**Product:** a six-rotor camera drone with a stabilised roll and tilt camera gimbal, for aerial film crews

**Why**
- Crews on snow and mountain locations want moving shots without hiring a helicopter. They fly the aircraft and repair it themselves.

**Camera to carry**
- 1.5 kg full-frame reflex with 24-105 mm zoom. Body 152 x 114 x 76 mm; lens and hood reach 143 mm ahead of the mount.
- Tripod socket 1/4-20, 36 mm behind the lens mount.

**Targets**
- Hover for 0.09 h (5.4 minutes) on one 14.8 V pack; crews own the chargers.
- Take-off mass up to 6 kg.
- Ready to fly: at most 1,100 mm across and 550 mm high.
- Hold the horizon through 25° of roll either way, at 50°/s.
- Tilt from 15° up to straight down, at 120°/s. The aircraft's heading sets the pan.
- With the camera level at 24 mm, no part of the aircraft in the picture.
- One dead motor ends in a controlled descent, not a fall.
- Survive touchdown at 1.2 m/s on one side of the landing gear.
- A broken arm or leg is changed on location with hand tools and no soldering.

**Environment**
- Outdoors, -15 to 40 °C, standing on packed snow. No flying in rain.

**Radio**
- Control on 2.4 GHz, telemetry on 868 MHz, video on 5.8 GHz, to match existing ground stations.
- The ground sees either the pilot's forward view or the camera's picture, and can release the shutter.

**Business**
- 10 aircraft a year.
- Mid-priced: cost matters, but picture and camera safety come first.
- The maker is a small camera-rig firm with general machine tools, a moulding and composites bench, printing and welding. Outside suppliers do casting, forming, sheet work, gears, finishing and electronics.

The designer's answer:

**Six rotors inside 1.1 m**

The camera is 1.5 kg of a 6 kg limit. I take 4.9 kg as the design take-off mass. A cautious tally in metal and laminate reaches 5.4 kg before leads, so I check both until one is weighed.

Four rotors would hover more cheaply. Inside 1,100 mm a quad can swing 17 inch propellers, 0.59 m² of disc, but one dead motor drops it. Eight rotors fit only 11 inch propellers, 0.49 m², against 0.51 m² for six of 13 inch, and they add two motors and controllers. So the six that the brief names are right.

With 12 inch propellers on a 340 mm radius, neighbouring discs clear by 340 - 305 = 35 mm and the span is 985 mm. I estimate 15.5 N of full thrust a rotor, still to be tested: 93 N against 48 N of weight. With one motor dead and its opposite throttled back, four carry 48/4 = 12 N each. By thrust alone the aircraft can descend, though it may give up its heading.

Hover needs about 0.17 N m a rotor at 4.9 kg and 0.19 N m at 5.4 kg. The 760 rpm/V outrunners are rated 0.2 N m lasting and 0.35 N m peak. This camera is therefore the heaviest I would hang here.

The arms are 15 mm square 6061 tube with a 1 mm wall. Round carbon tube is lighter but needs a clamp at both ends; the square tube gives the motor and hub flat seats. At full thrust the worst section is the 10 mm lead hole, 80 mm from the centre: 15.5 N x 260 mm over about 138 mm³ is 29 MPa. Two 2 mm laminate plates, 188 mm across, hold the arms between them. The bolts enter from below into nuts pressed in the top plate, and a sleeve at each bolt keeps the tube from crushing.

For the plates I weigh carbon laminate against phenolic. Carbon is much stiffer, but it costs more and conducts beside aerials and live boards. Phenolic insulates and routs cleanly, and I pay for it in weight.

**Rolling round a camera**

A roll pivot behind the camera must stay outside its tilting back, about 100 mm behind the tilt axis. It would carry 1.75 kg of camera and tray as a 1.7 N m cantilever. An arc over the camera carries the load from above in 46 mm of depth. So two trussed laminate horseshoes, 3 mm thick and 40 mm apart, run on eight flanged ball bearings in a saddle. The roller flanges run inside the plates with 0.15 mm of play a side, so turned and faced lengths set the fit and raw sheet thickness does not.

A standard servo gives 1 N m and turns 60° in 0.09 s, or 667°/s. I count on a third of its torque for lasting load. In roll, a 26-tooth acetal pinion on a 260-tooth sector gives 10:1: 3 N m lasting and 60°/s. With camera and tray centred on the tilt axis, 33 mm under the roll axis, holding them at 30° takes 1.75 x 9.81 x 0.033 x sin 30° = 0.28 N m.

In tilt, a servo straight on the axle would have 0.33 N m lasting. A camera balanced 15 mm off the axis already takes 1.5 x 9.81 x 0.015 = 0.22 N m. A 20:80 toothed belt gives 1.25 N m and keeps 150°/s. Slots in the horseshoes tighten the belt, and a 20 mm slot in the tray balances the camera. The big wheel is aluminium because the axle is clamped through its hub, where plastic would creep. Potentiometers read both axes after the gearing. Lugs stop roll at 32°, and a 5 mm pin in an arc slot stops tilt.

The saddle hangs on four rubber bobbins that stretch 0.5 mm per g. That puts its bounce at √(9,810/0.5)/2π = 22 Hz, far below the rotors' 93 Hz at 5,600 rpm. Two slack cable ties catch the mount if a bobbin tears.

**Landing beside the lens**

The legs must stand outside the swinging tilt servo, which reaches 142 mm from the roll axis. I put their inner faces at 191 mm. Legs bolted straight under two arms would be simplest. A 460 N touchdown there puts 460 x 113 = 52 N m through the tube's lead hole, or 378 MPa, and 6061 yields near 240.

So each leg hangs from its own arch of 25 x 5 mm 7075 bar, bolted under the hub with the arm's bolts. The bar reaches 500 MPa at 25 x 5²/6 x 500 = 52 N m. It leaves the hub's underside 80 mm out and the skid is at 193 mm, so that is again about 460 N on one skid, over eight times the heavier weight. The legs are 4 mm 7075 sheet on laminate skids. Two skids of 278 x 16 mm press the snow at about 6 kPa.

**Heavy current near a compass**

At full power six motors draw 6 x 28 = 168 A, with about 3 A for the rest. The pack gives 6.6 x 30 = 198 A, the connector takes 200 A, and a 175 A fuse sits in the red lead. Both leads follow one arch close together and are twisted under the hub to keep their field off the compass. The pack's live half of the connector has shrouded female contacts.

One round board feeds the six speed controllers. Above it the flight board, telemetry radio and compass stand on gel bobbins under a clear formed dome. Motor leads run inside the arms. Gimbal leads cross the axes in slack loops between ties. The receiver is on one leg and the video aerial on the other, with the telemetry rod on an arm. A receiver channel chooses between nose camera and main camera, and an infrared lamp releases the shutter.

The pack lies behind the saddle to balance the camera. Moving it back one strap step of 25 mm shifts the balance by 0.65 x 25/5.4 = 3 mm.

**Ten a year, and spare arms in the van**

Ten a year pays for no dies. Plates are routed, bars and tubes sawn and drilled, brackets milled, axles turned. The dome needs only a plug to form over. Motors, servos, bearings, belt, radios and screws are bought.

The hub is closed first and the arms slide in complete with motors. Then come the mount, legs, pack tray, radios and boards, dome, camera and pack, with propellers last. The pack is plugged in only after them, so that no motor starts under a hand. To change an arm, the crew unplugs the pack, frees any lights, radio, range finder or ties on it, lifts the dome, pulls one motor plug, takes out two bolts and slides the arm out, its grommet passing through an open slot in the top plate. The front arms' bolts are turned with a short hex key in the 30 mm above the saddle. On the two side arms the same bolts also hold the arch and are too long to draw out there, so the mount comes off first, by four screws reached from above, its two safety ties and the plugs of its leads. A wired spare slides in. A leg comes off with two M4 bolts, once the pack is unplugged and whatever is taped or tied to the leg is freed.

**Against the brief**

The model that follows still lacks three changes: a larger pack with any stronger motors, countersunk screws in the left axle, and longer legs or another way to raise the lens. The first weighing, leads included, must settle the size of pack and motors.

- Camera, 1.5 kg on 1/4-20: met. The grip clears the tray's side by 2 mm, but the axle's screw heads by less than 1 mm, which a slight turn on the camera screw could close. Those screws must therefore be countersunk into the tray's side.
- Hover, 0.09 h: missed at 5.4 kg, to be tested at 4.9 kg. At 850 W it uses 76.5 of 97.7 Wh. At 5.4 kg I expect about 980 W, and only 4.8 minutes with a fifth of the pack left. That would miss, so unless the aircraft weighs in near 4.9 kg it needs a larger pack. At 5.7 kg with its leads, where the motors reach their 0.2 N m, I expect about 1,070 W. That is 1,070 x 0.09/0.8 = 120 Wh, or 0.15 kg more, which leaves 0.15 kg for leads; past that the motors must be stronger too, within the 6 kg. Thin mountain air raises the power again, so the buyer must name the highest site before the pack is chosen.
- Mass, 6 kg: to be weighed, 4.9 kg by design; the cautious tally of 5.4 kg leaves 0.6 kg for leads, a larger pack and any stronger motors, but the motors reach their 0.2 N m at 5.4 x 0.2/0.19 = 5.7 kg.
- Size: met, 985 mm across and 483 mm to the aerial's tip.
- Roll: met, ±30° at 60°/s.
- Tilt: met, 20° up to 90° down at 150°/s.
- Clear picture when level: met in hover, and expected in flight while the lean is capped, but by only about 3°, so a trial picture must confirm the cap. The frame's top edge looks 27° up and the propellers start at about 40°. Beyond about 10° up at 24 mm, or with the aircraft leaning that far forward in fast flight, they come into shot. The flight board therefore caps forward lean at 8° for filming, which keeps them at about 30°, as the lens also swings up toward them, and costs speed and hold in wind. A sideways lean lowers one front propeller toward the frame too: at 10° its tip, 170 mm to the side, sinks about 34 mm, or 4° as the lens sees it. So the cap drops by half a degree for each degree of sideways lean.
- One motor dead: to be tested. At 5.4 kg the four left need 0.19 x 6/4 = 0.29 N m each, under the motors' peak but over their lasting 0.2 N m. How long they bear that must be worked out, and stronger motors fitted if it is shorter than the descent.
- Touchdown at 1.2 m/s: to be tested. I estimate 470 MPa in the arch for a 100 mm drop (1.4 m/s), which is close to its limit. Its M3 bolts resist the same moment only 15 and 45 mm inside the bend, so they and the hub plates must be worked out first, and made stronger if they fall short.
- Field repair: met. A side arm takes longest, since the mount comes off first.
- Temperature and snow: to be tested, above all the pack at -15 °C. Nothing is sealed against rain.
- Radio bands, picture choice and shutter: provided; range to be tested.
- Cost: not costed; the bought parts and outside work must be priced before release.

The weakness that stays open is ground clearance. From 35° down the hood hangs below the skids, by as much as 32 mm at about 75°. Longer legs would cure that but sway more, so the flight board levels the camera below 3 m, on a low pack and on lost radio. Its barometer counts from take-off, so on a slope the lens could land first and tip the aircraft, rotors turning. A laser range finder under a rear arm therefore measures the 3 m, looking down past the pack and the skid; it needs a trial over snow before release. It can't help if the tilt drive fails with the lens down. Legs more than 32 mm longer, worked out for sway and touchdown, or another way to raise the lens must settle that first.

design.py (build123d, millimetres) builds the pieces and their assembly, and ends with product, the parts list, where each made piece names the folder of its shop programs. Its other words: bodies: what moves as one, the first standing still; joins: how the copies of a body hold; joints: a tree, each at 0 in the pose drawn; couples: gears, screws, belts and cables; cables: drawn only; order: each copy with the way it comes from, and how far; show: about six seconds of the product at work; yearly: how many are made in a year; spec: the ratings, loads, sizes and flows of such a product; drives: what moves each axis; tools: tool points with their payload; balances: it walks, flies, swims or balances. Part 1 of 4:

FILE: design.py
"""Hexacopter camera drone with a horseshoe roll and tilt mount."""

import math

from build123d import *


# ---------------------------------------------------------------- common sizes
M3, M3_CORE, M3_CLOSE, M3_CLEAR = 3, 2.5, 3.1, 3.2
M4, M4_CLEAR = 4, 4.3
M25, M25_CLEAR = 2.5, 2.7
M3_SINK = 6.8  # countersink for ISO 10642 M3
EDGE_THREAD = 7  # blind threads in bars and blocks
TAP_RUN_OUT = 1.5  # core hole under a blind thread
WASHER_T = {3: 0.5, 4: 0.8, 6: 1.6}  # ISO 7089
PLATE = 3
CORNER = 1.5  # smallest routed inside corner
BOARD = 1.6

# ---------------------------------------------------------------- hub and arms
MOTOR_R = 340  # hub centre to rotor axis
ARM_Z = 352
ARM, ARM_WALL = 15, 1
ARM_ROOT, ARM_TIP = 26, 357
ARM_ANGLES = [0, 60, 120, 180, 240, 300]
ARM_BOLTS = [35, 65]  # from below, so that an arm or arch is changed with the boards in place
PRESS_NUT, PRESS_NUT_HOLE = (5.6, 1.5), 4.2  # M3 broaching nut in the top plate: diameter and height
HUB_STUD = 6  # four pillars hold the plates apart, and each arm slides in between them
SLEEVE_D, SLEEVE_HOLE = 6, 6.1  # the arm bolts clamp through these sleeves
GROMMET_HOLE, GROMMET_BORE, GROMMET_D, GROMMET_LIP = 10, 7, 14, 2
LEAD_ENTRY_R = 297  # grommet where the motor leads enter the arm
LEAD_DROP_R = 80  # grommet where they rise into the dome
ARM_TIE_R, ARM_TAPE = 287, (232, 284)
LEAD_TIE_R = 135  # where the tilt servo's lead is tied under the right arm
SHAFT_OPENING, DRIVER_OPENING = 8, 6.5
PLUG_HEAD, PLUG_DEEP = 2, 3.5
HUB_R, HUB_T = 94, 2
HUB_BOTTOM = ARM_Z - ARM / 2 - HUB_T
HUB_TOP = ARM_Z + ARM / 2 + HUB_T
HUB_BORE = 38
WINDOW_R, WINDOW_D = 63, 20  # cable windows between the arms
ACCESS_D = 9  # driver holes over the damper screws

# ---------------------------------------------------------------- motor, adapter, propeller
CAN_D, CAN_WALL, CAN_Z = 35, 1.2, (9, 28)
BASE_D, BASE_H, BASE_FLOOR = 30, 8.5, 4
CAP_TOP, CAP_TOP_D = 32, 22
MOTOR_FEET = (19, 25)  # M3 mounting cross of a 28 mm stator
STATOR_D, STATOR_Z, AIR_GAP = 28, (11, 25), 0.3
COLUMN_D, COLUMN_TOP = 13, 26.5
MOTOR_BEARING, MOTOR_BEARING_Z = (5, 10, 4), (1.6, 22.5)
MOTOR_SHAFT, MOTOR_PILOT = 5, 3
ADAPTER_D, ADAPTER_TOP_D, ADAPTER_H = 19, 18, 7.5
ADAPTER_BOLT_R, ADAPTER_FLOOR, SCALLOP = 6.5, 4.5, 5.4
ADAPTER_BORE, ADAPTER_LEAD = 4.5, 0.3
STUD, STUD_THREAD, STUD_TOP, STUD_EDGE = 6, 16.5, 30, 0.7  # M6 propeller stud
PROP_D, PROP_PITCH = 305, 114  # 12 x 4.5 inch
PROP_HUB_D, PROP_HUB_H = 19, 9.5
BLADE = [(4, 14, 7), (15, 14, 6), (28, 20, 3.8), (45, 28, 3), (65, 33, 2.6), (90, 31, 2.2), (115, 24.5, 1.8), (135, 17.5, 1.4), (147, 11.5, 1.1),
         (PROP_D / 2, 5, 0.8)]  # radius, chord, thickness
BLADE_ANGLES = [88, 60, 36, 88, 151, 149]

# ---------------------------------------------------------------- dome and electronics
DOME_R, DOME_SKIRT, DOME_DRAFT, DOME_WALL, DOME_HOLE = 88, 16, 4, 0.95, 3.6
DOME_GAP = 0.5  # air gap under the rim
POST_ANGLES = [90, 210, 330]
POST_R, POST_W, POST_H, POST_SCREW_Z = 81, 10, 16, 11.5
INSERT, INSERT_DEEP = (4, 4), 6.5  # heat-set M3 insert: hole and length
POWER_PILLAR_R, POWER_PILLAR_H, POWER_PILLAR_ANGLES = 46, 8, [30, 150, 210, 330]
POWER_Z = HUB_TOP + POWER_PILLAR_H
POWER_R, LOBE_R, LOBE_W = 56, 73, 26
FEED_PITCH, FEED_HOLE = 8, 5  # battery lead holes, close together for the compass's sake
ESC_R, ESC_L, ESC_W, ESC_PAD = 37, 35, 22, 1.5
ESC_POWER_PINS, ESC_POWER_PIN, ESC_POWER_HOLE = [(41, -7.5), (41, 7.5)], 2, 2.4
ESC_SIGNAL_PINS, ESC_SIGNAL_PIN, ESC_SIGNAL_HOLE = [(39, -1.27), (39, 1.27)], 0.7, 1
ESC_CAPACITOR_R, ESC_SINK_R, ESC_SINK = 42, 52.5, (10, 18)  # the sink's length and height
PHASE_R, PHASE_SOCKET, PHASE_PLUG = 62, (5.8, 17.8, 8), (8, 20, 16)  # keyed three-pole motor connector, upright on each controller
PHASE_PITCH, PHASE_PIN = 6, 3.5
STACK_PITCH, STACK_PILLAR, STACK_STUD = 45, 15, 8  # 45 mm flight board pattern
STACK_DAMPER, DAMPER_STUD = 10, 6  # on four gel bobbins of 0.9 N/mm the 70 g stack swings at 36 Hz, far under the rotors' 93 Hz
FLIGHT_W, TELEMETRY_W, GPS_D = 58, 52, 76
SOCKET_H, LINK_Y, OUTLET_Y = 2.4, 29, 54  # JST PH sockets: the mouth's height, and places on the power board
LOW_SOCKET_H = 1.8  # JST EH and Molex PicoBlade sockets on the flight board: the mouth's height
OUTLETS = {"regulator": -9, "lights": 0, "video": 9}  # along the power board's front notch
FLIGHT_FRONT, FLIGHT_RIGHT = {"regulator": -11.5, "roll": 0, "tilt": 9.5}, {"receiver": -9, "telemetry": 9}  # along the flight board's edges
STACK_Z = [POWER_Z + BOARD + STACK_DAMPER + k * (STACK_PILLAR + BOARD) for k in range(4)]
FLIGHT_Z, TELEMETRY_Z, GPS_Z = [z - BOARD for z in STACK_Z[1:]]

# ---------------------------------------------------------------- landing gear
LEG_X, LEG_T, LEG_TOP = 191, 4, 213
LEG_W, LEG_WAIST, LEG_TAPER_Z = 27, 23, 132
FLARE_Z, FLARE_R, FORK_R, FORK_BAR = 66, 55, 70, 8
TOE_Y, TOE_SLOPE = 108, 5
TAB_Y, TAB_L, TAB_PLAY = 72, 24, 0.4  # the play is filled with epoxy
LEG_BOLTS_Z, STAY_BOLT_Z = [190, 205], 86
SKID_L, SKID_W, SKID_LUG = 278, 16, (21, 14)
ARCH_W, ARCH_T, ARCH_FOOT = 25, 5, 182
ARCH_BENDS = [(19, 60), (43, 180), (28, 60)]  # angle, radius on the centre line; the hard bar is bent cold, to 11 thicknesses at the least
STRIP_T, STRIP_R = 1.5, 1.5  # bent sheet: thickness, inside radius
STAY_W, STAY_HEAD, STAY_LEAN, STAY_FOOT, STAY_HEAD_HOLE, STAY_FOOT_HOLE = 9, 15, 12, 11, 5, 4.5

# ---------------------------------------------------------------- battery and nose
PACK, PACK_Y = (138, 50, 44), 85
PACK_STEP, STRAP_WINDOW = 25, 12  # one strap window further back, the pack trims the heaviest lens
PACK_LEAD_BOW = (-111, 98, 239)  # the pack's leads bow to the rear, with the length to reach the socket from either place
BATTERY_PILLARS, BATTERY_PILLAR_H = [(-50, 40), (50, 40), (-15, 85), (15, 85)], 25
BATTERY_TRAY_L, STRAP_X, STRAP_W = 112, 33, 20
BATTERY_TRAY_Y, TRAY_HORN = (PACK_Y - PACK[1] / 2, PACK_Y + PACK[1] / 2 + PACK_STEP), 12  # two horns reach round the arm bolts
BATTERY_TRAY_Z = HUB_BOTTOM - BATTERY_PILLAR_H - PLATE
PAD_T = 1  # rubber over the pack and under the camera
PACK_TOP = BATTERY_TRAY_Z - PAD_T
NOSE_Y, NOSE_X, NOSE_ANGLE = -86, (-45, 19), (15, 30, 2)
NOSE_BOLTS = [(-20, -77), (10, -77)]
YOKE_Z, YOKE_H, YOKE_REACH, YOKE_BOLT_X = 327, 19, 24, 7
CLIP_BOLT, CLIP_LOOP, CLIP_BORE = (-36, 322), (8, 2.6), 3
PILOT_CAMERA, PILOT_Y, PILOT_Z = (32, 24, 32), -116, 323
ROD_R, ROD_D, ROD_TOP, SMA = 161, 7.5, 483, 6.35
SMA_PITCH = 0.706  # SMA thread 1/4-36 UNS
VIDEO_R, VIDEO = 195, (39, 15, 15)
DIPOLE_D, DIPOLE_L, DIPOLE_Z = 8, 84, 126
RECEIVER, RECEIVER_Z, VEE_FOOT = (18, 27, 45), 158, (9, 7, 16)
SHUTTER_DRIVER, DRIVER_AT = (4, 8, 22), (2, 119)
PLUG_X, PLUG_Z, PLUG, SOCKET = -164, 241, (20, 20, 9), (22, 22, 11)  # battery connector: the pack's half and the aircraft's
BULLET, BULLET_PITCH, PLUG_NOSE, BULLET_RECESS = 6.5, 10.4, (11.5, 18.8, 8.4), 2  # the pack's contacts are female and lie back in its nose
HOLDER_ANGLE, HOLDER_FOOT, HOLDER_WALL, HOLDER_LIP = 23, (20, 4), 2.5, (2, 0.8)  # the socket's holder is bolted to the inside of the arch
SOCKET_TIE_X, SOCKET_OUTLET_X = -8, -18
FUSE, FUSE_ANGLE, FUSE_TIES = (46, 12, 10), 50, (-5.5, 0, 5.5)  # on the left arch: the slope at its middle, and its ties from there
POWER_LEAD, PHASE_LEAD, SERVO_LEAD, THIN_LEAD = 6.4, 2.7, 2.4, 1.6  # 8 AWG, 16 AWG, and signal leads of two or three cores
SIGNAL_ROOM = 4  # for the leads along each edge of the right arch
FRONT_LIGHT, REAR_LIGHT = (100, 282), (180, 275)
RANGE_FINDER, RANGE_R, RANGE_SOCKET_X = (35, 18.5, 21), 180, 14  # under a rear arm it looks down past the pack; its socket is on the flight board's rear edge

# ---------------------------------------------------------------- mount: saddle and roll drive
MOUNT_Y, ROLL_Z = -31, 150  # middle of the horseshoe
POSE_ROLL, POSE_TILT = 3, 11
ROLL_RANGE, TILT_UP, TILT_DOWN, OVERTRAVEL = 30, 20, 90, 2
SHOE_R, SHOE_BORE_R, SHOE_GAP = 131.5, 100, 40
SHOE_KNEE, SHOE_TIP = 3, (111, -61)  # the rim runs this angle past the level, then straight to the tip
TRUSS_R, STRUT_W = (107.5, 122), 5.5
OUTER_NODE_R, INNER_NODE_R = 125.5, 104.5
TRUSS_NODES = [190, 170, 150, 130, 110, 90, 70, 50, 30, 10]  # inner and outer in turn
TRUSS_SPAN = (25, 185)
TIP_WINDOW = [(110, -10), (125.5, 14), (125.5, -6), (110, -48)]
SPARE_HOLES, SPARE_HOLE = [(127, 11.5), (106, 11.5), (INNER_NODE_R, 50)], 2  # radius, angle
OUTER_SPACERS, INNER_SPACERS, SPACER_D = [30, 70, 130, 170], [30, 90, 150], 6
ROLLER, ROLLER_FLANGE, ROLLER_RING = (5, 10, 4), (11.6, 0.8), 6.5  # MF105
ROLLER_PLAY = 0.15  # the flanges run inside the plates, where turned lengths set the width and no sheet's thickness does
UPPER_ROLLER, LOWER_ROLLER = 33.5, 17  # from the vertical
ROLLER_SETTING = 1  # travel of the slots in which the upper rollers are set to the rim
LUG_R, LUG_H = 3, 2.5  # roll stops
TIE_D, TIE_SEAT, TIE_END_D = ROLLER_RING, ROLLER[0] + 0.005, ROLLER[0] - 0.1  # a roller is pressed on a k5 seat at each end of a tie, up to its shoulder
SPACER_THREAD, SPACER_EDGE = 9, 0.2
CHEEK_GAP = 52
SADDLE_W, SADDLE_Z, SADDLE_LOBE = 144, 159.5, 7
SADDLE_WINDOW = [(5, 134), (65, 134), (68, 119), (43, 103)]
SADDLE_KEYSTONE = [(-27, 101), (27, 101), (0, 123)]
BEAM, BEAM_X, BEAM_SCREW_Y = 10, 67, 11
DAMPERS = [(-54, -48), (54, -48), (-54, 21), (54, 21)]
DAMPER_D, DAMPER_THREAD = 15, 5
DAMPER_H = HUB_BOTTOM - ROLL_Z - SADDLE_Z - PLATE
SAFETY_TIES, SAFETY_SPAN, SAFETY_HOLE = [(-55, -27), (55, -27)], 10, 4.5
SAFETY_SLACK = 5  # each tie is closed over a rod of this size, which is then drawn out; the dampers stretch 0.5 for each g
MODULE, SECTOR_TEETH, PINION_TEETH, BACKLASH = 1, 260, 26, 0.1
SECTOR_T, SECTOR_R, SECTOR_SPAN, SECTOR_TOOTHED = 4.5, (114, 128.5), (26, 174), (29, 91)  # faced to its thickness
SECTOR_RELIEF = (129.8, 1.3)  # from this radius out, and so deep, the teeth make way for the rollers' flanges
PINION_W, PINION_Y, PINION_HUB = 6, SHOE_GAP / 2 - 0.8, (18, 6)
ROLL_CENTRES = MODULE * (SECTOR_TEETH + PINION_TEETH) / 2
FEEDBACK_ANGLE = 75
BLOCK_T, BRACKET_THREAD = 6, 6
ROLL_BRACKET_X, ROLL_BRACKET_FOOT, ROLL_BRACKET_SCREWS = (-40, 48), 130, [-35, 26]
POT_D, POT_L, POT_BUSH, POT_BUSH_L, POT_SHAFT, POT_FLAT = 16, 17, 7, 10, 6, 0.5
POT_HOLE = 7.6  # leaves room to set the feedback pinion's mesh

# ---------------------------------------------------------------- standard servo
SERVO_L, SERVO_W, SERVO_UP, SERVO_DOWN, SERVO_AXIS = 40.4, 20, 10, 26.7, 10.1
SERVO_EARS, SERVO_EAR_T, SERVO_EAR_HOLE, SERVO_PITCH = 54.5, 2.5, 4.4, (49.5, 10)
SERVO_COLLAR, SERVO_PLAY = (13, 1.6), 0.5
SERVO_NOTCH = (4.5, 4)  # way for the leads at each end of a servo's window: depth and width
SPLINE_D, SPLINE_ROOT, SPLINE_TEETH, SPLINE_H, SPLINE_GRIP, SPLINE_PLAY = 5.9, 5.4, 25, 3.8, 3.5, 0.02  # 25T servo spline
SERVO_MID = SERVO_AXIS - SERVO_L / 2
SERVO_REACH = SERVO_UP + SERVO_COLLAR[1] + SPLINE_H  # ears to the end of the spline
SERVO_HOLES = [(SERVO_MID + i * SERVO_PITCH[0] / 2, j * SERVO_PITCH[1] / 2) for i in (-1, 1) for j in (-1, 1)]
ROLL_SERVO_Y = PINION_Y - PINION_W + SPLINE_GRIP - SERVO_REACH

# ---------------------------------------------------------------- mount: tilt drive and tray
TILT_DROP = 33  # tilt axis under the roll axis
BLOCK_X, BLOCK_H, BLOCK_SCREW = 102, 54, 22
TILT_BEARING, TILT_FLANGE, TILT_RING = (5, 11, 5), (12.5, 1), 6.9  # F685
TILT_SEAT = TILT_BEARING[1] - 0.015  # press fit, N7
AXLE_FLANGE, AXLE_SHOULDER, AXLE_END, AXLE_PILOT = (20, 4), (6.8, 6), 19.5, (6, 2.5)  # diameter, height
AXLE_D, AXLE_PILOT_D, AXLE_EDGE = TILT_BEARING[0] - 0.01, AXLE_PILOT[0] - 0.04, 0.4
AXLE_FLAT, AXLE_FLAT_L, AXLE_BOLT_R = 0.5, 7, 7
COLLAR_D, COLLAR_W, COLLAR_NOSE, COLLAR_BORE, COLLAR_EDGE = 14, 6, 2.5, 5.02, 0.5
AXLE_FLOAT = 1  # the left bearing locates the tray, and the right axle slides in its own
STOP_R, STOP_ANGLE, STOP_PIN, STOP_SLOT = 16, 135, (5, 16), 6
STOP_SEAT = STOP_PIN[0] - 0.02  # press fit for an m6 pin
SENSOR_D, SENSOR_H, SENSOR_EARS = 20, 7, 28
SENSOR_HUB, SENSOR_PLAY = (11, 5), 0.3  # the rotor's hub, whose set screw bears on the axle's flat
SENSOR_AXLE_END, SENSOR_FLAT_ANGLE = 26.5, 270  # the flat looks down, where a key reaches the screw
CHEEK_X = (-95, 81)  # low face of the left and of the right cheek
CHEEK_TOP, CHEEK_TOP_R = 46, 11
TRAY_Z, TRAY_Y, RAIL = -35, (-39, 63), 6  # the rear rail stands clear of the camera screw's whole travel
TRAY_SCREWS_X = [-66, 60]
TRAY_SLOT, TRAY_SLOTS_X, TRAY_SLOTS_Y = (16, 5), [-52, -38, -24, -10, 4, 18, 32, 46, 60], [-20, 2]
PAD = (132, 40)
TRIPOD, TRIPOD_SLOT, TRIPOD_Y, TRIPOD_TRAVEL = 6.35, 6.6, 36, 20  # 1/4-20 UNC camera screw
LEVEL_AT, LEVEL = (-80, -27), (11, 7)
LAMP_AT, LAMP = (-21, -3), (5, 5, 8)  # it looks at the sensor in the camera's grip
BELT_PITCH, BELT_W, BELT_TEETH, BELT_BACK, BELT_LAND = 3, 9, 100, 0.8, 0.38  # HTD 3M
BELT_TOOTH = [(0.35, 1.15), (0.65, 0.94), (0.88, 0.55), (1.08, 0)]
WHEEL_TEETH, WHEEL_W, PULLEY_TEETH = 80, 10, 20
GROOVE_D, GROOVE_SINK = 2.2, 0.2
WHEEL_SPOKES, SPOKE_W, SPOKE_R, SPOKE_CORNER = 5, 2.5, (11, 34.5), 3.5  # the wheel is of metal, as the right axle is clamped to the cheek through its hub
PULLEY_FLANGE, PULLEY_FACE, PULLEY_WEB = (23, 1.2), 10.3, 2.5
PULLEY_L = PULLEY_FACE + 2 * PULLEY_FLANGE[1]
BELT_X = 89
TILT_SERVO_X = BELT_X + PULLEY_L / 2 - SPLINE_GRIP + SERVO_REACH
LOOM_TIE = (128.5, 5)  # where the tray's leads and the tilt servo's are tied to the rear horseshoe
TILT_BRACKET_L, TILT_BRACKET_SCREWS, TENSION = 59, (-27, 1), 2  # screws from the servo's axis, travel of the slots

# ---------------------------------------------------------------- reflex camera
CAMERA_AT = (-2, 0)
CAMERA_X, LENS_Z = (-88, 64), 44
LENS = [(0, 31), (7, 31), (10, 37), (12, 38), (37, 38), (39, 37.5), (58, 37.5), (62, 40), (86, 40), (88, 41.5), (96, 41.5), (96, 41), (106, 41), (106, 38.5),
        (101, 37), (99, 31)]  # from the mount, radius
LENS_RINGS = [(13, 36, 38), (63, 85, 40)]
HOOD_AT, HOOD_L, HOOD_R, HOOD_WALL = 96, 47, (44.5, 52), 2
BAYONET, HOOD_BEAD = [(0, 0), (25, 0), (25, -2), (27, -2), (27, -4), (0, -4)], (40, 3, 5)
CAMERA_SOCKET, JACK = (38, 58), 3.5

LOW = (Align.CENTER, Align.CENTER, Align.MIN)
HIGH = (Align.CENTER, Align.CENTER, Align.MAX)


# ================================================================ worked-out sizes
def sin(angle):
    return math.sin(math.radians(angle))


def cos(angle):
    return math.cos(math.radians(angle))


def polar(radius, angle):
    return radius * cos(angle), radius * sin(angle)


def walk(start, heading, steps, side=0):
    """Points along a bent strip, `side` to the left of its centre line. A step is a length, or (angle, radius)."""
    at, legs = Vector(start), []
    for step in steps:
        left = Vector(polar(1, heading + 90))
        if isinstance(step, tuple):
            angle, radius = step
            turn = math.copysign(radius, angle)
            centre = at + left * turn
            legs.append([centre - Vector(polar(turn - side, heading + 90 + angle * k / 2)) for k in range(3)])
            heading += angle
            at = centre - Vector(polar(turn, heading + 90))
        else:
            legs.append([at + left * side, at + left * side + Vector(polar(step, heading))])
            at += Vector(polar(step, heading))
    return legs


DIPOLE_Y = -(LEG_W + DIPOLE_D) / 2
ARCH_X = LEG_X + LEG_T + ARCH_T / 2
ARCH_CURVE = walk((0, 0), 90, ARCH_BENDS)[-1][-1]
ARCH_STEPS = [HUB_BOTTOM - ARCH_T / 2 - ARCH_FOOT - ARCH_CURVE.Y, *ARCH_BENDS, ARCH_X + ARCH_CURVE.X - ARM_ROOT]
(KNEE_ANGLE, KNEE_R), ARCH_R = ARCH_BENDS[0], ARCH_BENDS[1][1]
KNEE_CENTRE = Vector(ARCH_X - KNEE_R, ARCH_FOOT + ARCH_STEPS[0])
ARCH_CENTRE = KNEE_CENTRE + Vector(polar(KNEE_R - ARCH_R, KNEE_ANGLE))


def arch_point(angle, out=0):
    """Where the right arch leans by `angle`, `out` above its centre line: (x, z)."""
    centre, radius = (KNEE_CENTRE, KNEE_R) if angle < KNEE_ANGLE else (ARCH_CENTRE, ARCH_R)
    return tuple(centre + Vector(polar(radius + out, angle)))[:2]


def on_left_arch(angle, y=0):
    """A place on the left arch's centre line, with x along the strip, toward the hub, and z outward."""
    x, z = arch_point(angle)
    return Pos(-x, y, z) * Rot(0, angle - 90, 0)


PLUG_Y = ARCH_W / 2 + HOLDER_WALL + SOCKET[1] / 2
FUSE_SPAN = math.degrees(FUSE[0] / (ARCH_R + ARCH_T / 2))
BLACK_LEAD_Y = (FUSE[1] + POWER_LEAD) / 2 + 0.1

STRIP_MID_R = STRIP_R + STRIP_T / 2
STAY_TOP = STAY_BOLT_Z + STAY_HEAD_HOLE
STAY_BENDS = [(STAY_LEAN, STRIP_MID_R), (-90 - STAY_LEAN, STRIP_MID_R)]
STAY_RUN = (STAY_TOP - STAY_HEAD - PLATE - STRIP_T / 2 + walk((0, 0), -90, STAY_BENDS)[-1][-1].Y) / cos(STAY_LEAN)
STAY_STEPS = [STAY_HEAD, STAY_BENDS[0], STAY_RUN, STAY_BENDS[1], STAY_FOOT]
STAY_FOOT_X = walk((STRIP_T / 2, STAY_TOP), -90, STAY_STEPS)[-1][-1].X + STAY_FOOT_HOLE

YOKE_ARM = YOKE_REACH + YOKE_H / 2 - STRIP_T - STRIP_R
YOKE_STEPS = [YOKE_ARM, (-90, STRIP_MID_R), PILOT_CAMERA[0] - 2 * STRIP_R, (-90, STRIP_MID_R), YOKE_ARM]

DOME_CROWN = (DOME_R - DOME_SKIRT * sin(DOME_DRAFT) / cos(DOME_DRAFT)) / cos(DOME_DRAFT)
DOME_CENTRE = DOME_SKIRT - DOME_CROWN * sin(DOME_DRAFT)
DOME_SCREW_R = DOME_R - POST_SCREW_Z * sin(DOME_DRAFT) / cos(DOME_DRAFT)

WHEEL_R, PULLEY_R = (n * BELT_PITCH / (2 * math.pi) for n in (WHEEL_TEETH, PULLEY_TEETH))
BELT_CENTRES = 70
for _ in range(20):  # the distance at which the endless belt lies taut
    BELT_SPREAD = math.asin((WHEEL_R - PULLEY_R) / BELT_CENTRES)
    BELT_RUN = (BELT_TEETH * BELT_PITCH - WHEEL_R * (math.pi + 2 * BELT_SPREAD) - PULLEY_R * (math.pi - 2 * BELT_SPREAD)) / 2
    BELT_CENTRES = math.hypot(BELT_RUN, WHEEL_R - PULLEY_R)
BELT_PHASE = WHEEL_R * (math.pi - BELT_SPREAD - math.radians(POSE_TILT)) % BELT_PITCH
PULLEY_PHASE = math.degrees(math.pi / 2 - BELT_SPREAD - (BELT_PHASE - BELT_RUN) / PULLEY_R)
TILT_SERVO_Z = BELT_CENTRES - TILT_DROP

ROLLERS = [polar(SHOE_R + ROLLER[1] / 2, 90 + s * UPPER_ROLLER) for s in (1, -1)] + [polar(SHOE_BORE_R - ROLLER[1] / 2, 90 + s * LOWER_ROLLER) for s in (1, -1)]
ROLLER_Y = SHOE_GAP / 2 - ROLLER_PLAY - ROLLER_FLANGE[1]  # inner face of a roller
TIE_JOURNAL = CHEEK_GAP / 2 - ROLLER_Y
LUG_CENTRE_R, LOWER_ROLLER_R = SHOE_BORE_R + LUG_R - LUG_H, SHOE_BORE_R - ROLLER[1] / 2
LUG_ANGLE = LOWER_ROLLER + ROLL_RANGE + OVERTRAVEL + math.degrees(math.acos((LUG_CENTRE_R**2 + LOWER_ROLLER_R**2 - (LUG_R + ROLLER[1] / 2) ** 2) / (2 * LUG_CENTRE_R * LOWER_ROLLER_R)))
OUTER_SPACER_AT = [polar(OUTER_NODE_R, a) for a in OUTER_SPACERS]
INNER_SPACER_AT = [polar(INNER_NODE_R, a) for a in INNER_SPACERS]
BLOCK_SCREWS_AT = [(s * (BLOCK_X + BLOCK_T / 2), k * BLOCK_SCREW - TILT_DROP) for s in (-1, 1) for k in (-1, 1)]
BRACKET_SCREWS_AT = [(TILT_SERVO_X + BLOCK_T / 2, TILT_SERVO_Z + z) for z in TILT_BRACKET_SCREWS]
BEAM_ENDS = [(s * BEAM_X, SADDLE_Z - BEAM / 2) for s in (-1, 1)]
FEEDBACK_AT = polar(ROLL_CENTRES, FEEDBACK_ANGLE)
ARM_BOLTS_AT = [polar(r, a) for a in ARM_ANGLES for r in ARM_BOLTS]
POWER_PILLARS = [polar(POWER_PILLAR_R, a) for a in POWER_PILLAR_ANGLES]
STACK_AT = [(i * STACK_PITCH / 2, j * STACK_PITCH / 2) for i in (-1, 1) for j in (-1, 1)]
SAFETY_LOOP = DAMPER_H + PLATE + HUB_T + SAFETY_SLACK
SAFETY_HOLES = [(x, y + s * SAFETY_SPAN / 2) for x, y in SAFETY_TIES for s in (-1, 1)]
SADDLE_SCREWS_AT = [(s * BEAM_X, MOUNT_Y + k * BEAM_SCREW_Y) for s in (-1, 1) for k in (-1, 1)]
ROLL_BRACKET_SCREWS_AT = [(x, MOUNT_Y + ROLL_SERVO_Y - BLOCK_T / 2) for x in ROLL_BRACKET_SCREWS]
AXLE_BOLTS = [polar(AXLE_BOLT_R, a) for a in (90, 210, 330)]
ADAPTER_ANGLES = [0, 120, 240]
TRAY_X = (CHEEK_X[0] + PLATE, CHEEK_X[1])
RAILS_Y = [TRAY_Y[0] + RAIL / 2 + 1, TRAY_Y[1] - RAIL / 2 - 1]
RAIL_Z = TRAY_Z - PLATE - RAIL / 2
TRAY_SCREWS_AT = [(x, y) for y in RAILS_Y for x in TRAY_SCREWS_X]


# ================================================================ shared features
def tapped_hole(depth, major=M3, core=M3_CORE):
    """The room of a blind tapped hole, from z = 0 down."""
    floor = depth + TAP_RUN_OUT
    with BuildPart() as room:
        with BuildSketch(Plane.XZ):
            Polygon((0, 0), (0, -floor - 0.3 * core), (core / 2, -floor), (core / 2, -depth), (major / 2, -depth), (major / 2, 0), align=None)
        revolve(axis=Axis.Z)
    return room.part


def facing(point, way):
    """A place whose z axis points along `way`: a screw's head looks that way."""
    return Location(Plane(origin=point, z_dir=way))


def outline(points):
    """A polygon through the points, whichever way they run."""
    area = sum(a[0] * b[1] - a[1] * b[0] for a, b in zip(points, [*points[1:], points[0]]))
    with BuildSketch() as shape:
        Polygon(*(points if area > 0 else points[::-1]), align=None)
    return shape.sketch


def rounded(points, radius):
    with BuildSketch() as shape:
        add(outline(points))
        fillet(shape.vertices(), radius)
    return shape.sketch


def both_sides(points):
    return [points, [(-x, y) for x, y in points]]


def ring_sector(inner, outer, first, last):
    with BuildSketch() as shape:
        with BuildLine():
            for radius in (inner, outer):
                ThreePointArc(*[polar(radius, a) for a in (first, (first + last) / 2, last)])
            for angle in (first, last):
                Line(polar(inner, angle), polar(outer, angle))
        make_face()
    return shape.sketch


def strip_section(start, heading, steps, thickness):
    """The edge view of a bent strip."""
    left, right = (walk(start, heading, steps, s * thickness / 2) for s in (1, -1))
    with BuildSketch() as shape:
        with BuildLine():
            for leg in left + right:
                ThreePointArc(*leg) if len(leg) == 3 else Line(*leg)
            Line(left[0][0], right[0][0])
            Line(left[-1][-1], right[-1][-1])
        make_face()
    return shape.sketch


def turned(profile):
    """A solid of revolution about z from (radius, z) points."""
    with BuildPart() as body:
        with BuildSketch(Plane.XZ):
            add(outline(profile))
        revolve(axis=Axis.Z)
    return body.part


def sleeve(bore, outside, low, high):
    return turned([(bore / 2, low), (outside / 2, low), (outside / 2, high), (bore / 2, high)])


def gear_tooth(teeth):
    """One involute tooth on the x axis, 20 degrees pressure angle."""
    pitch = MODULE * teeth / 2
    base, root, tip = pitch * cos(20), pitch - 1.25 * MODULE, pitch + MODULE

    def involute(radius):
        angle = math.acos(min(base / radius, 1))
        return math.tan(angle) - angle

    def flank(radius, side):
        return polar(radius, side * math.degrees((math.pi * MODULE / 2 - BACKLASH) / (2 * pitch) + involute(pitch) - involute(radius)))

    with BuildSketch() as tooth:
        with BuildLine():
            for side in (1, -1):
                ThreePointArc(*[flank(r, side) for r in (max(base, root), pitch, tip)])
                Line(flank(max(base, root), side), flank(root - 0.5, side))
            ThreePointArc(flank(tip, 1), (tip, 0), flank(tip, -1))
            Line(flank(root - 0.5, 1), flank(root - 0.5, -1))
        make_face()
    return tooth.sketch


def spline_points(play=0):
    return [polar((SPLINE_ROOT if k % 2 else SPLINE_D) / 2 + play, 180 * k / SPLINE_TEETH) for k in range(2 * SPLINE_TEETH)]


def toothed_rim(teeth):
    """The outline of an HTD 3M pulley."""
    radius = teeth * BELT_PITCH / (2 * math.pi) - BELT_LAND
    with BuildSketch() as rim:
        Circle(radius)
        with PolarLocations(radius - GROOVE_SINK, teeth):
            Circle(GROOVE_D / 2, mode=Mode.SUBTRACT)
    return rim.sketch


# ================================================================ hub and arms
def make_arm(antenna=False):
    with BuildPart() as arm:
        with BuildSketch(Plane.YZ.offset(ARM_ROOT)):
            Rectangle(ARM, ARM)
            Rectangle(ARM - 2 * ARM_WALL, ARM - 2 * ARM_WALL, mode=Mode.SUBTRACT)
        extrude(amount=ARM_TIP - ARM_ROOT)
        with Locations(*[(r, 0) for r in ARM_BOLTS]):
            Hole(M3_CLEAR / 2)
        feet = [(MOTOR_R + s * MOTOR_FEET[0] / 2, 0) for s in (-1, 1)]
        with BuildSketch():  # top wall: motor seat, the way up for its leads, and the way in for the sleeves
            with Locations(*[(r, 0) for r in ARM_BOLTS]):
                Circle(SLEEVE_HOLE / 2)
            with Locations(*feet):
                Circle(M3_CLEAR / 2)
            with Locations((MOTOR_R, 0)):
                Circle(SHAFT_OPENING / 2)
            with Locations((LEAD_DROP_R, 0)):
                Circle(GROMMET_HOLE / 2)
        extrude(amount=ARM, mode=Mode.SUBTRACT)
        with BuildSketch():  # bottom wall: the motor screws go in through it
            with Locations(*feet):
                Circle(DRIVER_OPENING / 2)
        extrude(amount=-ARM, mode=Mode.SUBTRACT)
        with BuildSketch(Plane.XZ):  # side wall: the motor leads enter
            with Locations((LEAD_ENTRY_R, 0)):
                Circle(GROMMET_HOLE / 2)
        extrude(amount=-ARM, mode=Mode.SUBTRACT)
        if antenna:
            with Locations((ROD_R, 0)):
                Hole(DRIVER_OPENING / 2)
    return arm.part


def make_antenna_arm():
    return make_arm(antenna=True)


def make_top_plate():
    with BuildPart() as plate:
        with BuildSketch():
            Circle(HUB_R)
            Circle(HUB_BORE / 2, mode=Mode.SUBTRACT)
            with PolarLocations((LEAD_DROP_R + HUB_R) / 2, len(ARM_ANGLES)):  # an arm's grommet and leads slide in here
                SlotCenterToCenter(HUB_R - LEAD_DROP_R, GROMMET_D + 0.5, mode=Mode.SUBTRACT)
            with Locations(*[polar(WINDOW_R, a) for a in (*POST_ANGLES, 270)]):
                Circle(WINDOW_D / 2, mode=Mode.SUBTRACT)
        extrude(amount=HUB_T)
        with Locations(*ARM_BOLTS_AT):
            Hole(PRESS_NUT_HOLE / 2)
        with Locations(*POWER_PILLARS, *[polar(POST_R, a) for a in POST_ANGLES]):
            Hole(M3_CLEAR / 2)
        with Locations(*DAMPERS):
            Hole(ACCESS_D / 2)
    return plate.part


def make_bottom_plate():
    with BuildPart() as plate:
        with BuildSketch():
            Circle(HUB_R)
            Circle(HUB_BORE / 2, mode=Mode.SUBTRACT)
            with Locations((0, NOSE_Y + NOSE_ANGLE[0] + WINDOW_D / 2)):
                Circle(WINDOW_D / 2, mode=Mode.SUBTRACT)
        extrude(amount=HUB_T)
        with Locations(*ARM_BOLTS_AT, *POWER_PILLARS, *BATTERY_PILLARS, *NOSE_BOLTS):
            Hole(M3_CLEAR / 2)
        with Locations(*DAMPERS):
            Hole(M4_CLEAR / 2)
        with Locations(*SAFETY_HOLES):
            Hole(SAFETY_HOLE / 2)
    return plate.part


def dome_section(inset, below=0):
    """Half the dome's section, `inset` inside its skin and run on `below` its rim."""
    crown = DOME_CROWN - inset
    foot = DOME_R - inset / cos(DOME_DRAFT) + below * sin(DOME_DRAFT) / cos(DOME_DRAFT)
    arc = [(crown * cos(a), DOME_CENTRE + crown * sin(a)) for a in (DOME_DRAFT, 45, 90)]
    with BuildSketch() as shape:
        with BuildLine():
            ThreePointArc(*arc)
            Polyline(arc[2], (0, -below), (foot, -below), arc[0])
        make_face()
    return shape.sketch


DOME_SCREWS = [Rot(0, 0, a) * facing((DOME_SCREW_R, 0, POST_SCREW_Z), (cos(DOME_DRAFT), 0, sin(DOME_DRAFT))) for a in POST_ANGLES]


def make_dome():
    with BuildPart() as dome:
        with BuildSketch(Plane.XZ):
            add(dome_section(0, -DOME_GAP))
            add(dome_section(DOME_WALL, -DOME_GAP), mode=Mode.SUBTRACT)
        revolve(axis=Axis.Z)
        with Locations(*DOME_SCREWS):
            Cylinder(DOME_HOLE / 2, 6, mode=Mode.SUBTRACT)
    return dome.part


POST_FACE = DOME_SCREW_R - POST_R - DOME_WALL - 0.15  # from the post's own screw to its face under the dome's
POST_HOLES = [((0, 0, 0), (0, 0, -1)), ((POST_FACE, 0, POST_SCREW_Z), (cos(DOME_DRAFT), 0, sin(DOME_DRAFT)))]


def make_dome_post():
    lean = sin(DOME_DRAFT) / cos(DOME_DRAFT)
    with BuildPart() as post:
        with BuildSketch(Plane.XZ):
            add(outline([(-POST_W / 2, 0), (POST_FACE + POST_SCREW_Z * lean, 0), (POST_FACE - (POST_H - POST_SCREW_Z) * lean, POST_H), (-POST_W / 2, POST_H)]))
        extrude(amount=POST_W / 2, both=True)
        fillet(post.edges().filter_by(lambda e: abs(e.tangent_at(0).Z) > 0.9), 1)
        with Locations(*[facing(*hole) for hole in POST_HOLES]):
            Hole(INSERT[0] / 2, INSERT_DEEP)
    return post.part


def make_power_board():
    with BuildPart() as board:
        with BuildSketch() as shape:
            Circle(POWER_R)
            with PolarLocations(LOBE_R / 2, len(ARM_ANGLES)):
                Rectangle(LOBE_R, LOBE_W)
            fillet(shape.vertices().filter_by(lambda v: abs(math.hypot(v.X, v.Y) - POWER_R) < 0.01 and abs(v.Y) > 1 or math.hypot(v.X, v.Y) > LOBE_R), 3)
        extrude(amount=BOARD)
        with Locations(*POWER_PILLARS, *STACK_AT):
            Hole(M3_CLEAR / 2)
        with GridLocations(0, FEED_PITCH, 1, 2):
            Hole(FEED_HOLE / 2)
        with PolarLocations(0, len(ARM_ANGLES)):
            with Locations(*ESC_POWER_PINS):
                Hole(ESC_POWER_HOLE / 2)
            with Locations(*ESC_SIGNAL_PINS):
                Hole(ESC_SIGNAL_HOLE / 2)
    return board.part


def make_flight_board():
    with BuildPart() as board:
        with BuildSketch():
            RectangleRounded(FLIGHT_W, FLIGHT_W, 4)
        extrude(amount=BOARD)
        with Locations(*STACK_AT):
            Hole(M3_CLEAR / 2)
    return board.part


def make_propeller_adapter():
    with BuildPart() as adapter:
        add(turned([(0, 0), (ADAPTER_D / 2, 0), (ADAPTER_TOP_D / 2, ADAPTER_H), (STUD / 2, ADAPTER_H), (STUD / 2, STUD_TOP - STUD_EDGE),
                    (STUD / 2 - STUD_EDGE, STUD_TOP), (0, STUD_TOP)]))
        add(turned([(0, 0), (MOTOR_SHAFT / 2 + ADAPTER_LEAD, 0), (MOTOR_SHAFT / 2, ADAPTER_LEAD), (MOTOR_SHAFT / 2, ADAPTER_BORE),
                    (0, ADAPTER_BORE + 0.3 * MOTOR_SHAFT)]), mode=Mode.SUBTRACT)
        with BuildSketch(Plane.XY.offset(ADAPTER_FLOOR)):  # scallops for the screw heads
            with PolarLocations(ADAPTER_BOLT_R + ADAPTER_D / 4, len(ADAPTER_ANGLES)):
                SlotCenterToCenter(ADAPTER_D / 2, SCALLOP)
        extrude(amount=ADAPTER_H, mode=Mode.SUBTRACT)
        with PolarLocations(ADAPTER_BOLT_R, len(ADAPTER_ANGLES)):
            Hole(M25_CLEAR / 2)
    return adapter.part


# ================================================================ landing gear
HOLDER_HOLE = [(x, 0, z) for x, z in (arch_point(HOLDER_ANGLE, ARCH_T / 2), polar(1, HOLDER_ANGLE))]  # mouth and outward way


def make_arch():
    with BuildPart() as arch:
        with BuildSketch(Plane.XZ):
            add(strip_section((ARCH_X, ARCH_FOOT), 90, ARCH_STEPS, ARCH_T))
        extrude(amount=ARCH_W / 2, both=True)
        with Locations(*[(r, 0, HUB_BOTTOM) for r in ARM_BOLTS]):
            Hole(M3_CLEAR / 2, 2 * ARCH_T)
        with Locations(*[facing((ARCH_X + ARCH_T, 0, z), (1, 0, 0)) for z in LEG_BOLTS_Z]):
            Hole(M4_CLEAR / 2, 2 * ARCH_T)
        with Locations(facing(*HOLDER_HOLE)):
            Hole(M3_CLEAR / 2, 2 * ARCH_T)
    return arch.part


def make_leg():
    centre, heel = (LEG_WAIST / 2 + FLARE_R, FLARE_Z), FLARE_Z - FLARE_R
    with BuildPart() as leg:
        with BuildSketch() as shape:
            with BuildLine():
                Polyline((centre[0], heel), (TOE_Y - TOE_SLOPE, heel), (TOE_Y, PLATE), (0, PLATE), (0, LEG_TOP), (LEG_W / 2, LEG_TOP), (LEG_W / 2, LEG_TAPER_Z),
                         (LEG_WAIST / 2, FLARE_Z))
                CenterArc(centre, FLARE_R, 180, 90)
            make_face()
            with BuildSketch(mode=Mode.PRIVATE) as fork:  # the opening between the flare and the middle bar
                with Locations((FORK_BAR / 2, 0)):
                    Rectangle(FLARE_R, FLARE_Z, align=Align.MIN)
                with Locations(centre):
                    Circle(FORK_R, mode=Mode.SUBTRACT)
                fillet(fork.vertices().sort_by(Axis.Y)[-1], CORNER)
            add(fork.sketch, mode=Mode.SUBTRACT)
            with Locations((TAB_Y, (PLATE + TAB_PLAY) / 2)):
                Rectangle(TAB_L, PLATE)
            with Locations((FORK_BAR / 4, (PLATE + TAB_PLAY) / 2)):
                Rectangle(FORK_BAR / 2, PLATE)
            fillet(shape.vertices().filter_by(lambda v: abs(v.Y - PLATE) < 0.01 and abs(abs(v.X - TAB_Y) - TAB_L / 2) < 0.01), CORNER)
            fillet(shape.vertices().filter_by(lambda v: v.X > 1 and v.Y > LEG_TOP - 1 or abs(v.X - TOE_Y + TOE_SLOPE) < 0.01), 3)
            mirror(about=Plane.YZ)
        extrude(amount=LEG_T)
        with Locations(*[(0, z) for z in LEG_BOLTS_Z]):
            Hole(M4_CLEAR / 2)
        with Locations((0, STAY_BOLT_Z)):
            Hole(M3_CLEAR / 2)
    return leg.part


SKID_SCREW = (LEG_T / 2 + STAY_FOOT_X, 0)


def make_skid():
    with BuildPart() as skid:
        with BuildSketch() as shape:
            Rectangle(SKID_W, SKID_L)
            Rectangle(*SKID_LUG, align=(Align.MIN, Align.CENTER))
            fillet(shape.vertices(), 4)
            with Locations((0, -TAB_Y), (0, TAB_Y)):
                RectangleRounded(LEG_T + TAB_PLAY, TAB_L + 4 * CORNER, CORNER, mode=Mode.SUBTRACT)
            RectangleRounded(LEG_T + TAB_PLAY, FORK_BAR + 2 * CORNER, CORNER, mode=Mode.SUBTRACT)
        extrude(amount=PLATE)
        with Locations(facing((*SKID_SCREW, 0), (0, 0, -1))):
            CounterSinkHole(M3_CLEAR / 2, M3_SINK / 2, counter_sink_angle=90)
    return skid.part


def make_leg_stay():
    with BuildPart() as stay:
        with BuildSketch(Plane.XZ):
            add(strip_section((STRIP_T / 2, STAY_TOP), -90, STAY_STEPS, STRIP_T))
        extrude(amount=STAY_W / 2, both=True)
        with Locations(facing((STRIP_T, 0, STAY_BOLT_Z), (1, 0, 0)), (STAY_FOOT_X, 0, PLATE + STRIP_T)):
            Hole(M3_CLEAR / 2, STRIP_T)
    return stay.part


# ================================================================ battery tray and nose
def battery_shelf():
    """The part of the tray that the pack lies on, with a window for each strap at each step."""
    front, back = BATTERY_TRAY_Y
    rungs = [front + k * PACK_STEP for k in range(1, round((back - front) / PACK_STEP))]
    with BuildSketch() as shelf:
        with Locations((0, (front + back) / 2)):
            RectangleRounded(BATTERY_TRAY_L, back - front, 4)
        with Locations(*[(s * STRAP_X, y) for s in (-1, 1) for y in rungs]):
            RectangleRounded(STRAP_W + 2, STRAP_WINDOW, CORNER, mode=Mode.SUBTRACT)
        with Locations((0, rungs[-1] + 2)):
            RectangleRounded(STRAP_X - 5, PACK_STEP + 3, 5, mode=Mode.SUBTRACT)
    return shelf.sketch


def make_battery_tray():
    (x, y), front = BATTERY_PILLARS[1], BATTERY_TRAY_Y[0]
    with BuildPart() as tray:
        with BuildSketch() as shape:
            add(battery_shelf())
            with Locations((-x, y + PACK_STEP), (x, y + PACK_STEP)):
                SlotCenterToCenter(2 * PACK_STEP, TRAY_HORN, rotation=90)
            fillet(shape.vertices().filter_by(lambda v: abs(abs(v.X) - x + TRAY_HORN / 2) < 0.01 and abs(v.Y - front) < 0.01), CORNER)
        extrude(amount=PLATE)
        with Locations(*[facing((x, y, 0), (0, 0, -1)) for x, y in BATTERY_PILLARS]):
            CounterSinkHole(M3_CLEAR / 2, M3_SINK / 2, counter_sink_angle=90)
    return tray.part


def make_battery_pad():
    with BuildPart() as pad:
        extrude(battery_shelf(), PAD_T, dir=(0, 0, 1))
    return pad.part


HOLDER_SEAT = Pos(-PLUG_X, -PLUG_Y, -PLUG_Z) * on_left_arch(HOLDER_ANGLE)


def make_socket_holder():
    """Its origin is the middle of the socket's mouth. The socket lies between two lips, which take the push and the pull of the plug."""
    length, thick = HOLDER_FOOT
    left, right, floor = -SOCKET[0] - HOLDER_LIP[0], HOLDER_LIP[0], -SOCKET[2] / 2
    heel = [(HOLDER_SEAT * Pos(s * length / 2, 0, z)).position for s, z in ((1, -ARCH_T / 2 - thick), (1, ARCH_T / 2), (-1, ARCH_T / 2))]
    with BuildPart() as holder:
        with Locations(HOLDER_SEAT * Pos(0, 1, -ARCH_T / 2)):  # foot, rounded to the arch's curve
            Box(length, ARCH_W, thick, align=HIGH)
        with Locations(HOLDER_SEAT * Pos(0, 0, -ARCH_R) * Rot(90, 0, 0)):
            Cylinder(ARCH_R - ARCH_T / 2, 2 * ARCH_W, mode=Mode.INTERSECT)
        with BuildSketch(Plane.XZ.offset(SOCKET[1] / 2)):  # wall, which lies against the arch's edge
            add(outline([*[(p.X, p.Z) for p in heel], (left, floor - HOLDER_WALL), (right, floor - HOLDER_WALL), (right, floor), (SOCKET_TIE_X + 3, -floor),
                         (SOCKET_TIE_X - 3, -floor)]))
        extrude(amount=HOLDER_WALL)
        with BuildSketch(Plane.XZ):  # shelf
            with Locations(((left + right) / 2, floor - HOLDER_WALL)):
                Rectangle(right - left, HOLDER_WALL + HOLDER_LIP[1], align=(Align.CENTER, Align.MIN))
            with Locations((-SOCKET[0] / 2, 0)):
                Rectangle(SOCKET[0] + 0.3, SOCKET[2], mode=Mode.SUBTRACT)
        extrude(amount=SOCKET[1] / 2, both=True)
        with Locations(HOLDER_SEAT):
            Hole(M3_CLEAR / 2 + 0.1, ARCH_T + thick)
    return holder.part


NOSE_HOLES = [((x, y - NOSE_Y, 0), (0, 0, 1)) for x, y in NOSE_BOLTS] + [((x, 0, z - HUB_BOTTOM), (0, -1, 0)) for x,
    z in [(-YOKE_BOLT_X, YOKE_Z), (YOKE_BOLT_X, YOKE_Z), CLIP_BOLT]]


def make_nose_angle():
    """Its corner lies on the x axis; one leg points back, the other down."""
    flange, face, wall = NOSE_ANGLE
    with BuildPart() as angle:
        with BuildSketch(Plane.YZ.offset(NOSE_X[0])):
            add(outline([(0, 0), (0, -face), (wall, -face), (wall, -wall), (flange, -wall), (flange, 0)]))
        extrude(amount=NOSE_X[1] - NOSE_X[0])
        with Locations(*[facing(*hole) for hole in NOSE_HOLES]):
            Hole(M3_CLEAR / 2, wall)
    return angle.part


def make_camera_yoke():
    """Its back lies on y = 0, and its arms point to -y."""
    reach = YOKE_REACH + YOKE_H / 2
    with BuildPart() as yoke:
        with BuildSketch():
            add(strip_section((-(PILOT_CAMERA[0] + STRIP_T) / 2, -reach), 90, YOKE_STEPS, STRIP_T))
        extrude(amount=YOKE_H / 2, both=True)
        with BuildSketch(Plane.YZ):
            with Locations((-YOKE_REACH, 0)):
                Circle(YOKE_H / 2)
                Rectangle(reach, YOKE_H, align=(Align.MIN, Align.CENTER))
                Circle(M3_CLEAR / 2, mode=Mode.SUBTRACT)
        extrude(amount=PILOT_CAMERA[0], both=True, mode=Mode.INTERSECT)
        with Locations(*[facing((s * YOKE_BOLT_X, 0, 0), (0, 1, 0)) for s in (-1, 1)]):
            Hole(M3_CLEAR / 2, STRIP_T)
    return yoke.part

# ================================================================ saddle
def make_saddle_top():
    front, back = MOUNT_Y - CHEEK_GAP / 2 - PLATE, MOUNT_Y + CHEEK_GAP / 2 + PLATE
    x, y = DAMPERS[-1]
    ear = DAMPER_D / 2 + 1
    half = [(SADDLE_W / 2, front), (SADDLE_W / 2, back), (x + ear, y + ear), (x - ear, y + ear), (x - 3 * ear, back)]
    with BuildPart() as top:
        with BuildSketch():
            add(rounded(half + both_sides(half)[1][::-1], 4))
            with Locations((0, MOUNT_Y - 15), (0, MOUNT_Y + 14)):  # cable ways
                RectangleRounded(56, 16, 5, mode=Mode.SUBTRACT)
        extrude(amount=PLATE)
        with Locations(*SADDLE_SCREWS_AT, *ROLL_BRACKET_SCREWS_AT):
            Hole(M3_CLEAR / 2)
        with Locations(*DAMPERS):
            Hole(M4_CLEAR / 2)
        with Locations(*SAFETY_HOLES):
            Hole(SAFETY_HOLE / 2)
    return top.part


def make_saddle_cheek():
    upper, lower = ROLLERS[1], ROLLERS[3]
    half = [(SADDLE_W / 2, SADDLE_Z), (upper[0] + SADDLE_LOBE, upper[1] - SADDLE_LOBE / 2), (lower[0] + 2, lower[1] - SADDLE_LOBE + 1)]
    with BuildPart() as cheek:
        with BuildSketch() as shape:
            add(outline(half + both_sides(half)[1][::-1]))
            fillet(shape.vertices().filter_by(lambda v: v.Y < SADDLE_Z - 1), SADDLE_LOBE)
            for window in (*both_sides(SADDLE_WINDOW), SADDLE_KEYSTONE):
                add(rounded(window, 2), mode=Mode.SUBTRACT)
            for s, place in zip((1, -1), ROLLERS):
                with Locations(place):
                    SlotCenterToCenter(ROLLER_SETTING, M3_CLOSE, rotation=90 + s * UPPER_ROLLER, mode=Mode.SUBTRACT)
        extrude(amount=PLATE)
        with Locations(*ROLLERS[2:]):
            Hole(M3_CLOSE / 2)
        with Locations(*BEAM_ENDS):
            Hole(M3_CLEAR / 2)
    return cheek.part


BEAM_HOLES = [((0, s * CHEEK_GAP / 2, 0), (0, s, 0)) for s in (-1, 1)]


def make_saddle_beam():
    with BuildPart() as beam:
        Box(BEAM, CHEEK_GAP, BEAM)
        with Locations(*[facing(*hole) for hole in BEAM_HOLES]):
            add(tapped_hole(EDGE_THREAD), mode=Mode.SUBTRACT)
        with GridLocations(0, 2 * BEAM_SCREW_Y, 1, 2):
            Hole(M3 / 2)
    return beam.part


def tapped_post(diameter, length):
    with BuildPart() as post:
        Cylinder(diameter / 2, length, align=LOW)
        chamfer(post.edges().filter_by(GeomType.CIRCLE), SPACER_EDGE)
        with Locations((0, 0, length), facing((0, 0, 0), (0, 0, -1))):
            add(tapped_hole(SPACER_THREAD), mode=Mode.SUBTRACT)
    return post.part


TIE_STEP = TIE_JOURNAL - ROLLER[2]
TIE_END = [(TIE_END_D - 2 * SPACER_EDGE, 0), (TIE_END_D, SPACER_EDGE), (TIE_END_D, TIE_STEP - 0.5), (TIE_SEAT, TIE_STEP), (TIE_SEAT, TIE_JOURNAL)]  # diameter, length


def make_roller_tie():
    end = [(0, 0), *[(d / 2, z) for d, z in TIE_END], (TIE_D / 2, TIE_JOURNAL)]
    with BuildPart() as tie:
        add(turned(end + [(r, CHEEK_GAP - z) for r, z in end[::-1]]))
        with Locations((0, 0, CHEEK_GAP), facing((0, 0, 0), (0, 0, -1))):
            add(tapped_hole(SPACER_THREAD), mode=Mode.SUBTRACT)
    return tie.part


def servo_seat():
    """The window of a standard servo, about its output; its leads pass in the notches."""
    with BuildSketch() as seat:
        with Locations((SERVO_MID, 0)):
            RectangleRounded(SERVO_L + SERVO_PLAY, SERVO_W + SERVO_PLAY, CORNER)
            RectangleRounded(SERVO_L + 2 * SERVO_NOTCH[0], SERVO_NOTCH[1], CORNER)
    return seat.sketch


ROLL_BRACKET_HOLES = [((x, SADDLE_Z, BLOCK_T / 2), (0, 1, 0)) for x in ROLL_BRACKET_SCREWS]


def make_roll_servo_bracket():
    left, right = ROLL_BRACKET_X
    with BuildPart() as bracket:
        with BuildSketch():
            add(rounded([(left, ROLL_BRACKET_FOOT), (right, ROLL_BRACKET_FOOT), (right, FEEDBACK_AT[1] + 5), (right - 16, SADDLE_Z), (left, SADDLE_Z)], 2))
            with Locations((0, ROLL_CENTRES)):
                add(servo_seat(), mode=Mode.SUBTRACT)
        extrude(amount=BLOCK_T)
        with Locations(*[(x, ROLL_CENTRES + y) for x, y in SERVO_HOLES]):
            Hole(M3 / 2)
        with Locations(FEEDBACK_AT):
            Hole(POT_HOLE / 2)
        with Locations(*[facing(*hole) for hole in ROLL_BRACKET_HOLES]):
            add(tapped_hole(BRACKET_THREAD), mode=Mode.SUBTRACT)
    return bracket.part


def pinion_outline():
    with BuildSketch() as gear:
        Circle(MODULE * (PINION_TEETH / 2 - 1.25))
        with PolarLocations(0, PINION_TEETH):
            add(gear_tooth(PINION_TEETH))
    return gear.sketch


def make_roll_pinion():
    with BuildPart() as pinion:
        extrude(pinion_outline(), PINION_W, dir=(0, 0, 1))
        with BuildSketch(Plane.XY.offset(PINION_W)):
            add(outline(spline_points(SPLINE_PLAY)))
        extrude(amount=-SPLINE_GRIP, mode=Mode.SUBTRACT)
        Hole(M3_CLEAR / 2)
    return pinion.part


def make_feedback_pinion():
    with BuildPart() as pinion:
        extrude(pinion_outline(), PINION_W, dir=(0, 0, 1))
        with Locations((0, 0, PINION_W)):
            Cylinder(PINION_HUB[0] / 2, PINION_HUB[1], align=LOW)
        Hole(POT_SHAFT / 2)
        with Locations(facing((0, 0, PINION_W + PINION_HUB[1] / 2), (1, 0, 0))):
            Cylinder(M3 / 2, PINION_HUB[0], align=LOW, mode=Mode.SUBTRACT)
    return pinion.part


# ================================================================ horseshoe
def truss_windows():
    """Each window has its point at one node, between two struts, and its back on the opposite rim."""
    nodes = [Vector(polar(OUTER_NODE_R if k % 2 else INNER_NODE_R, a)) for k, a in enumerate(TRUSS_NODES)]
    with BuildSketch() as windows:
        for k, (before, node, after) in enumerate(zip(nodes, nodes[1:], nodes[2:])):
            with BuildSketch(mode=Mode.PRIVATE) as window:
                add(outline([tuple(node + (end - node) * 1.5)[:2] for end in (before, node, after)]))
                offset(amount=-STRUT_W / 2, kind=Kind.INTERSECTION)
                add(ring_sector(*((TRUSS_R[0], SHOE_R) if k % 2 == 0 else (SHOE_BORE_R, TRUSS_R[1])), *TRUSS_SPAN), mode=Mode.INTERSECT)
                fillet(window.vertices(), CORNER)
            add(window.sketch)
    return windows.sketch


def make_front_horseshoe(lugs=False):
    knee = polar(SHOE_R, -SHOE_KNEE)
    with BuildPart() as plate:
        with BuildSketch() as shape:
            with BuildLine():
                CenterArc((0, 0), SHOE_R, -SHOE_KNEE, 180 + 2 * SHOE_KNEE)
                CenterArc((0, 0), SHOE_BORE_R, 0, 180)
                for side in both_sides([knee, SHOE_TIP, (SHOE_BORE_R, SHOE_TIP[1]), (SHOE_BORE_R, 0)]):
                    Polyline(*side)
            make_face()
            fillet(shape.vertices().filter_by(lambda v: v.Y < -1), 3)
            if lugs:
                with Locations(*[polar(LUG_CENTRE_R, 90 + s * LUG_ANGLE) for s in (-1, 1)]):
                    Circle(LUG_R)
                fillet(shape.vertices().filter_by(lambda v: v.Y > 1 and abs(math.hypot(v.X, v.Y) - SHOE_BORE_R) < 0.01), CORNER)
            add(truss_windows(), mode=Mode.SUBTRACT)
            for window in both_sides(TIP_WINDOW):
                add(rounded(window, CORNER), mode=Mode.SUBTRACT)
            with Locations(*BRACKET_SCREWS_AT):  # the belt is tightened in these slots
                SlotCenterToCenter(TENSION, M3_CLEAR, rotation=90, mode=Mode.SUBTRACT)
        extrude(amount=PLATE)
        with Locations(*OUTER_SPACER_AT, *INNER_SPACER_AT, *BLOCK_SCREWS_AT):
            Hole(M3_CLEAR / 2)
        with Locations(*[polar(*place) for place in SPARE_HOLES]):
            Hole(SPARE_HOLE / 2)
    return plate.part


def make_rear_horseshoe():
    return make_front_horseshoe(lugs=True)


SECTOR_PITCH = 360 / SECTOR_TEETH
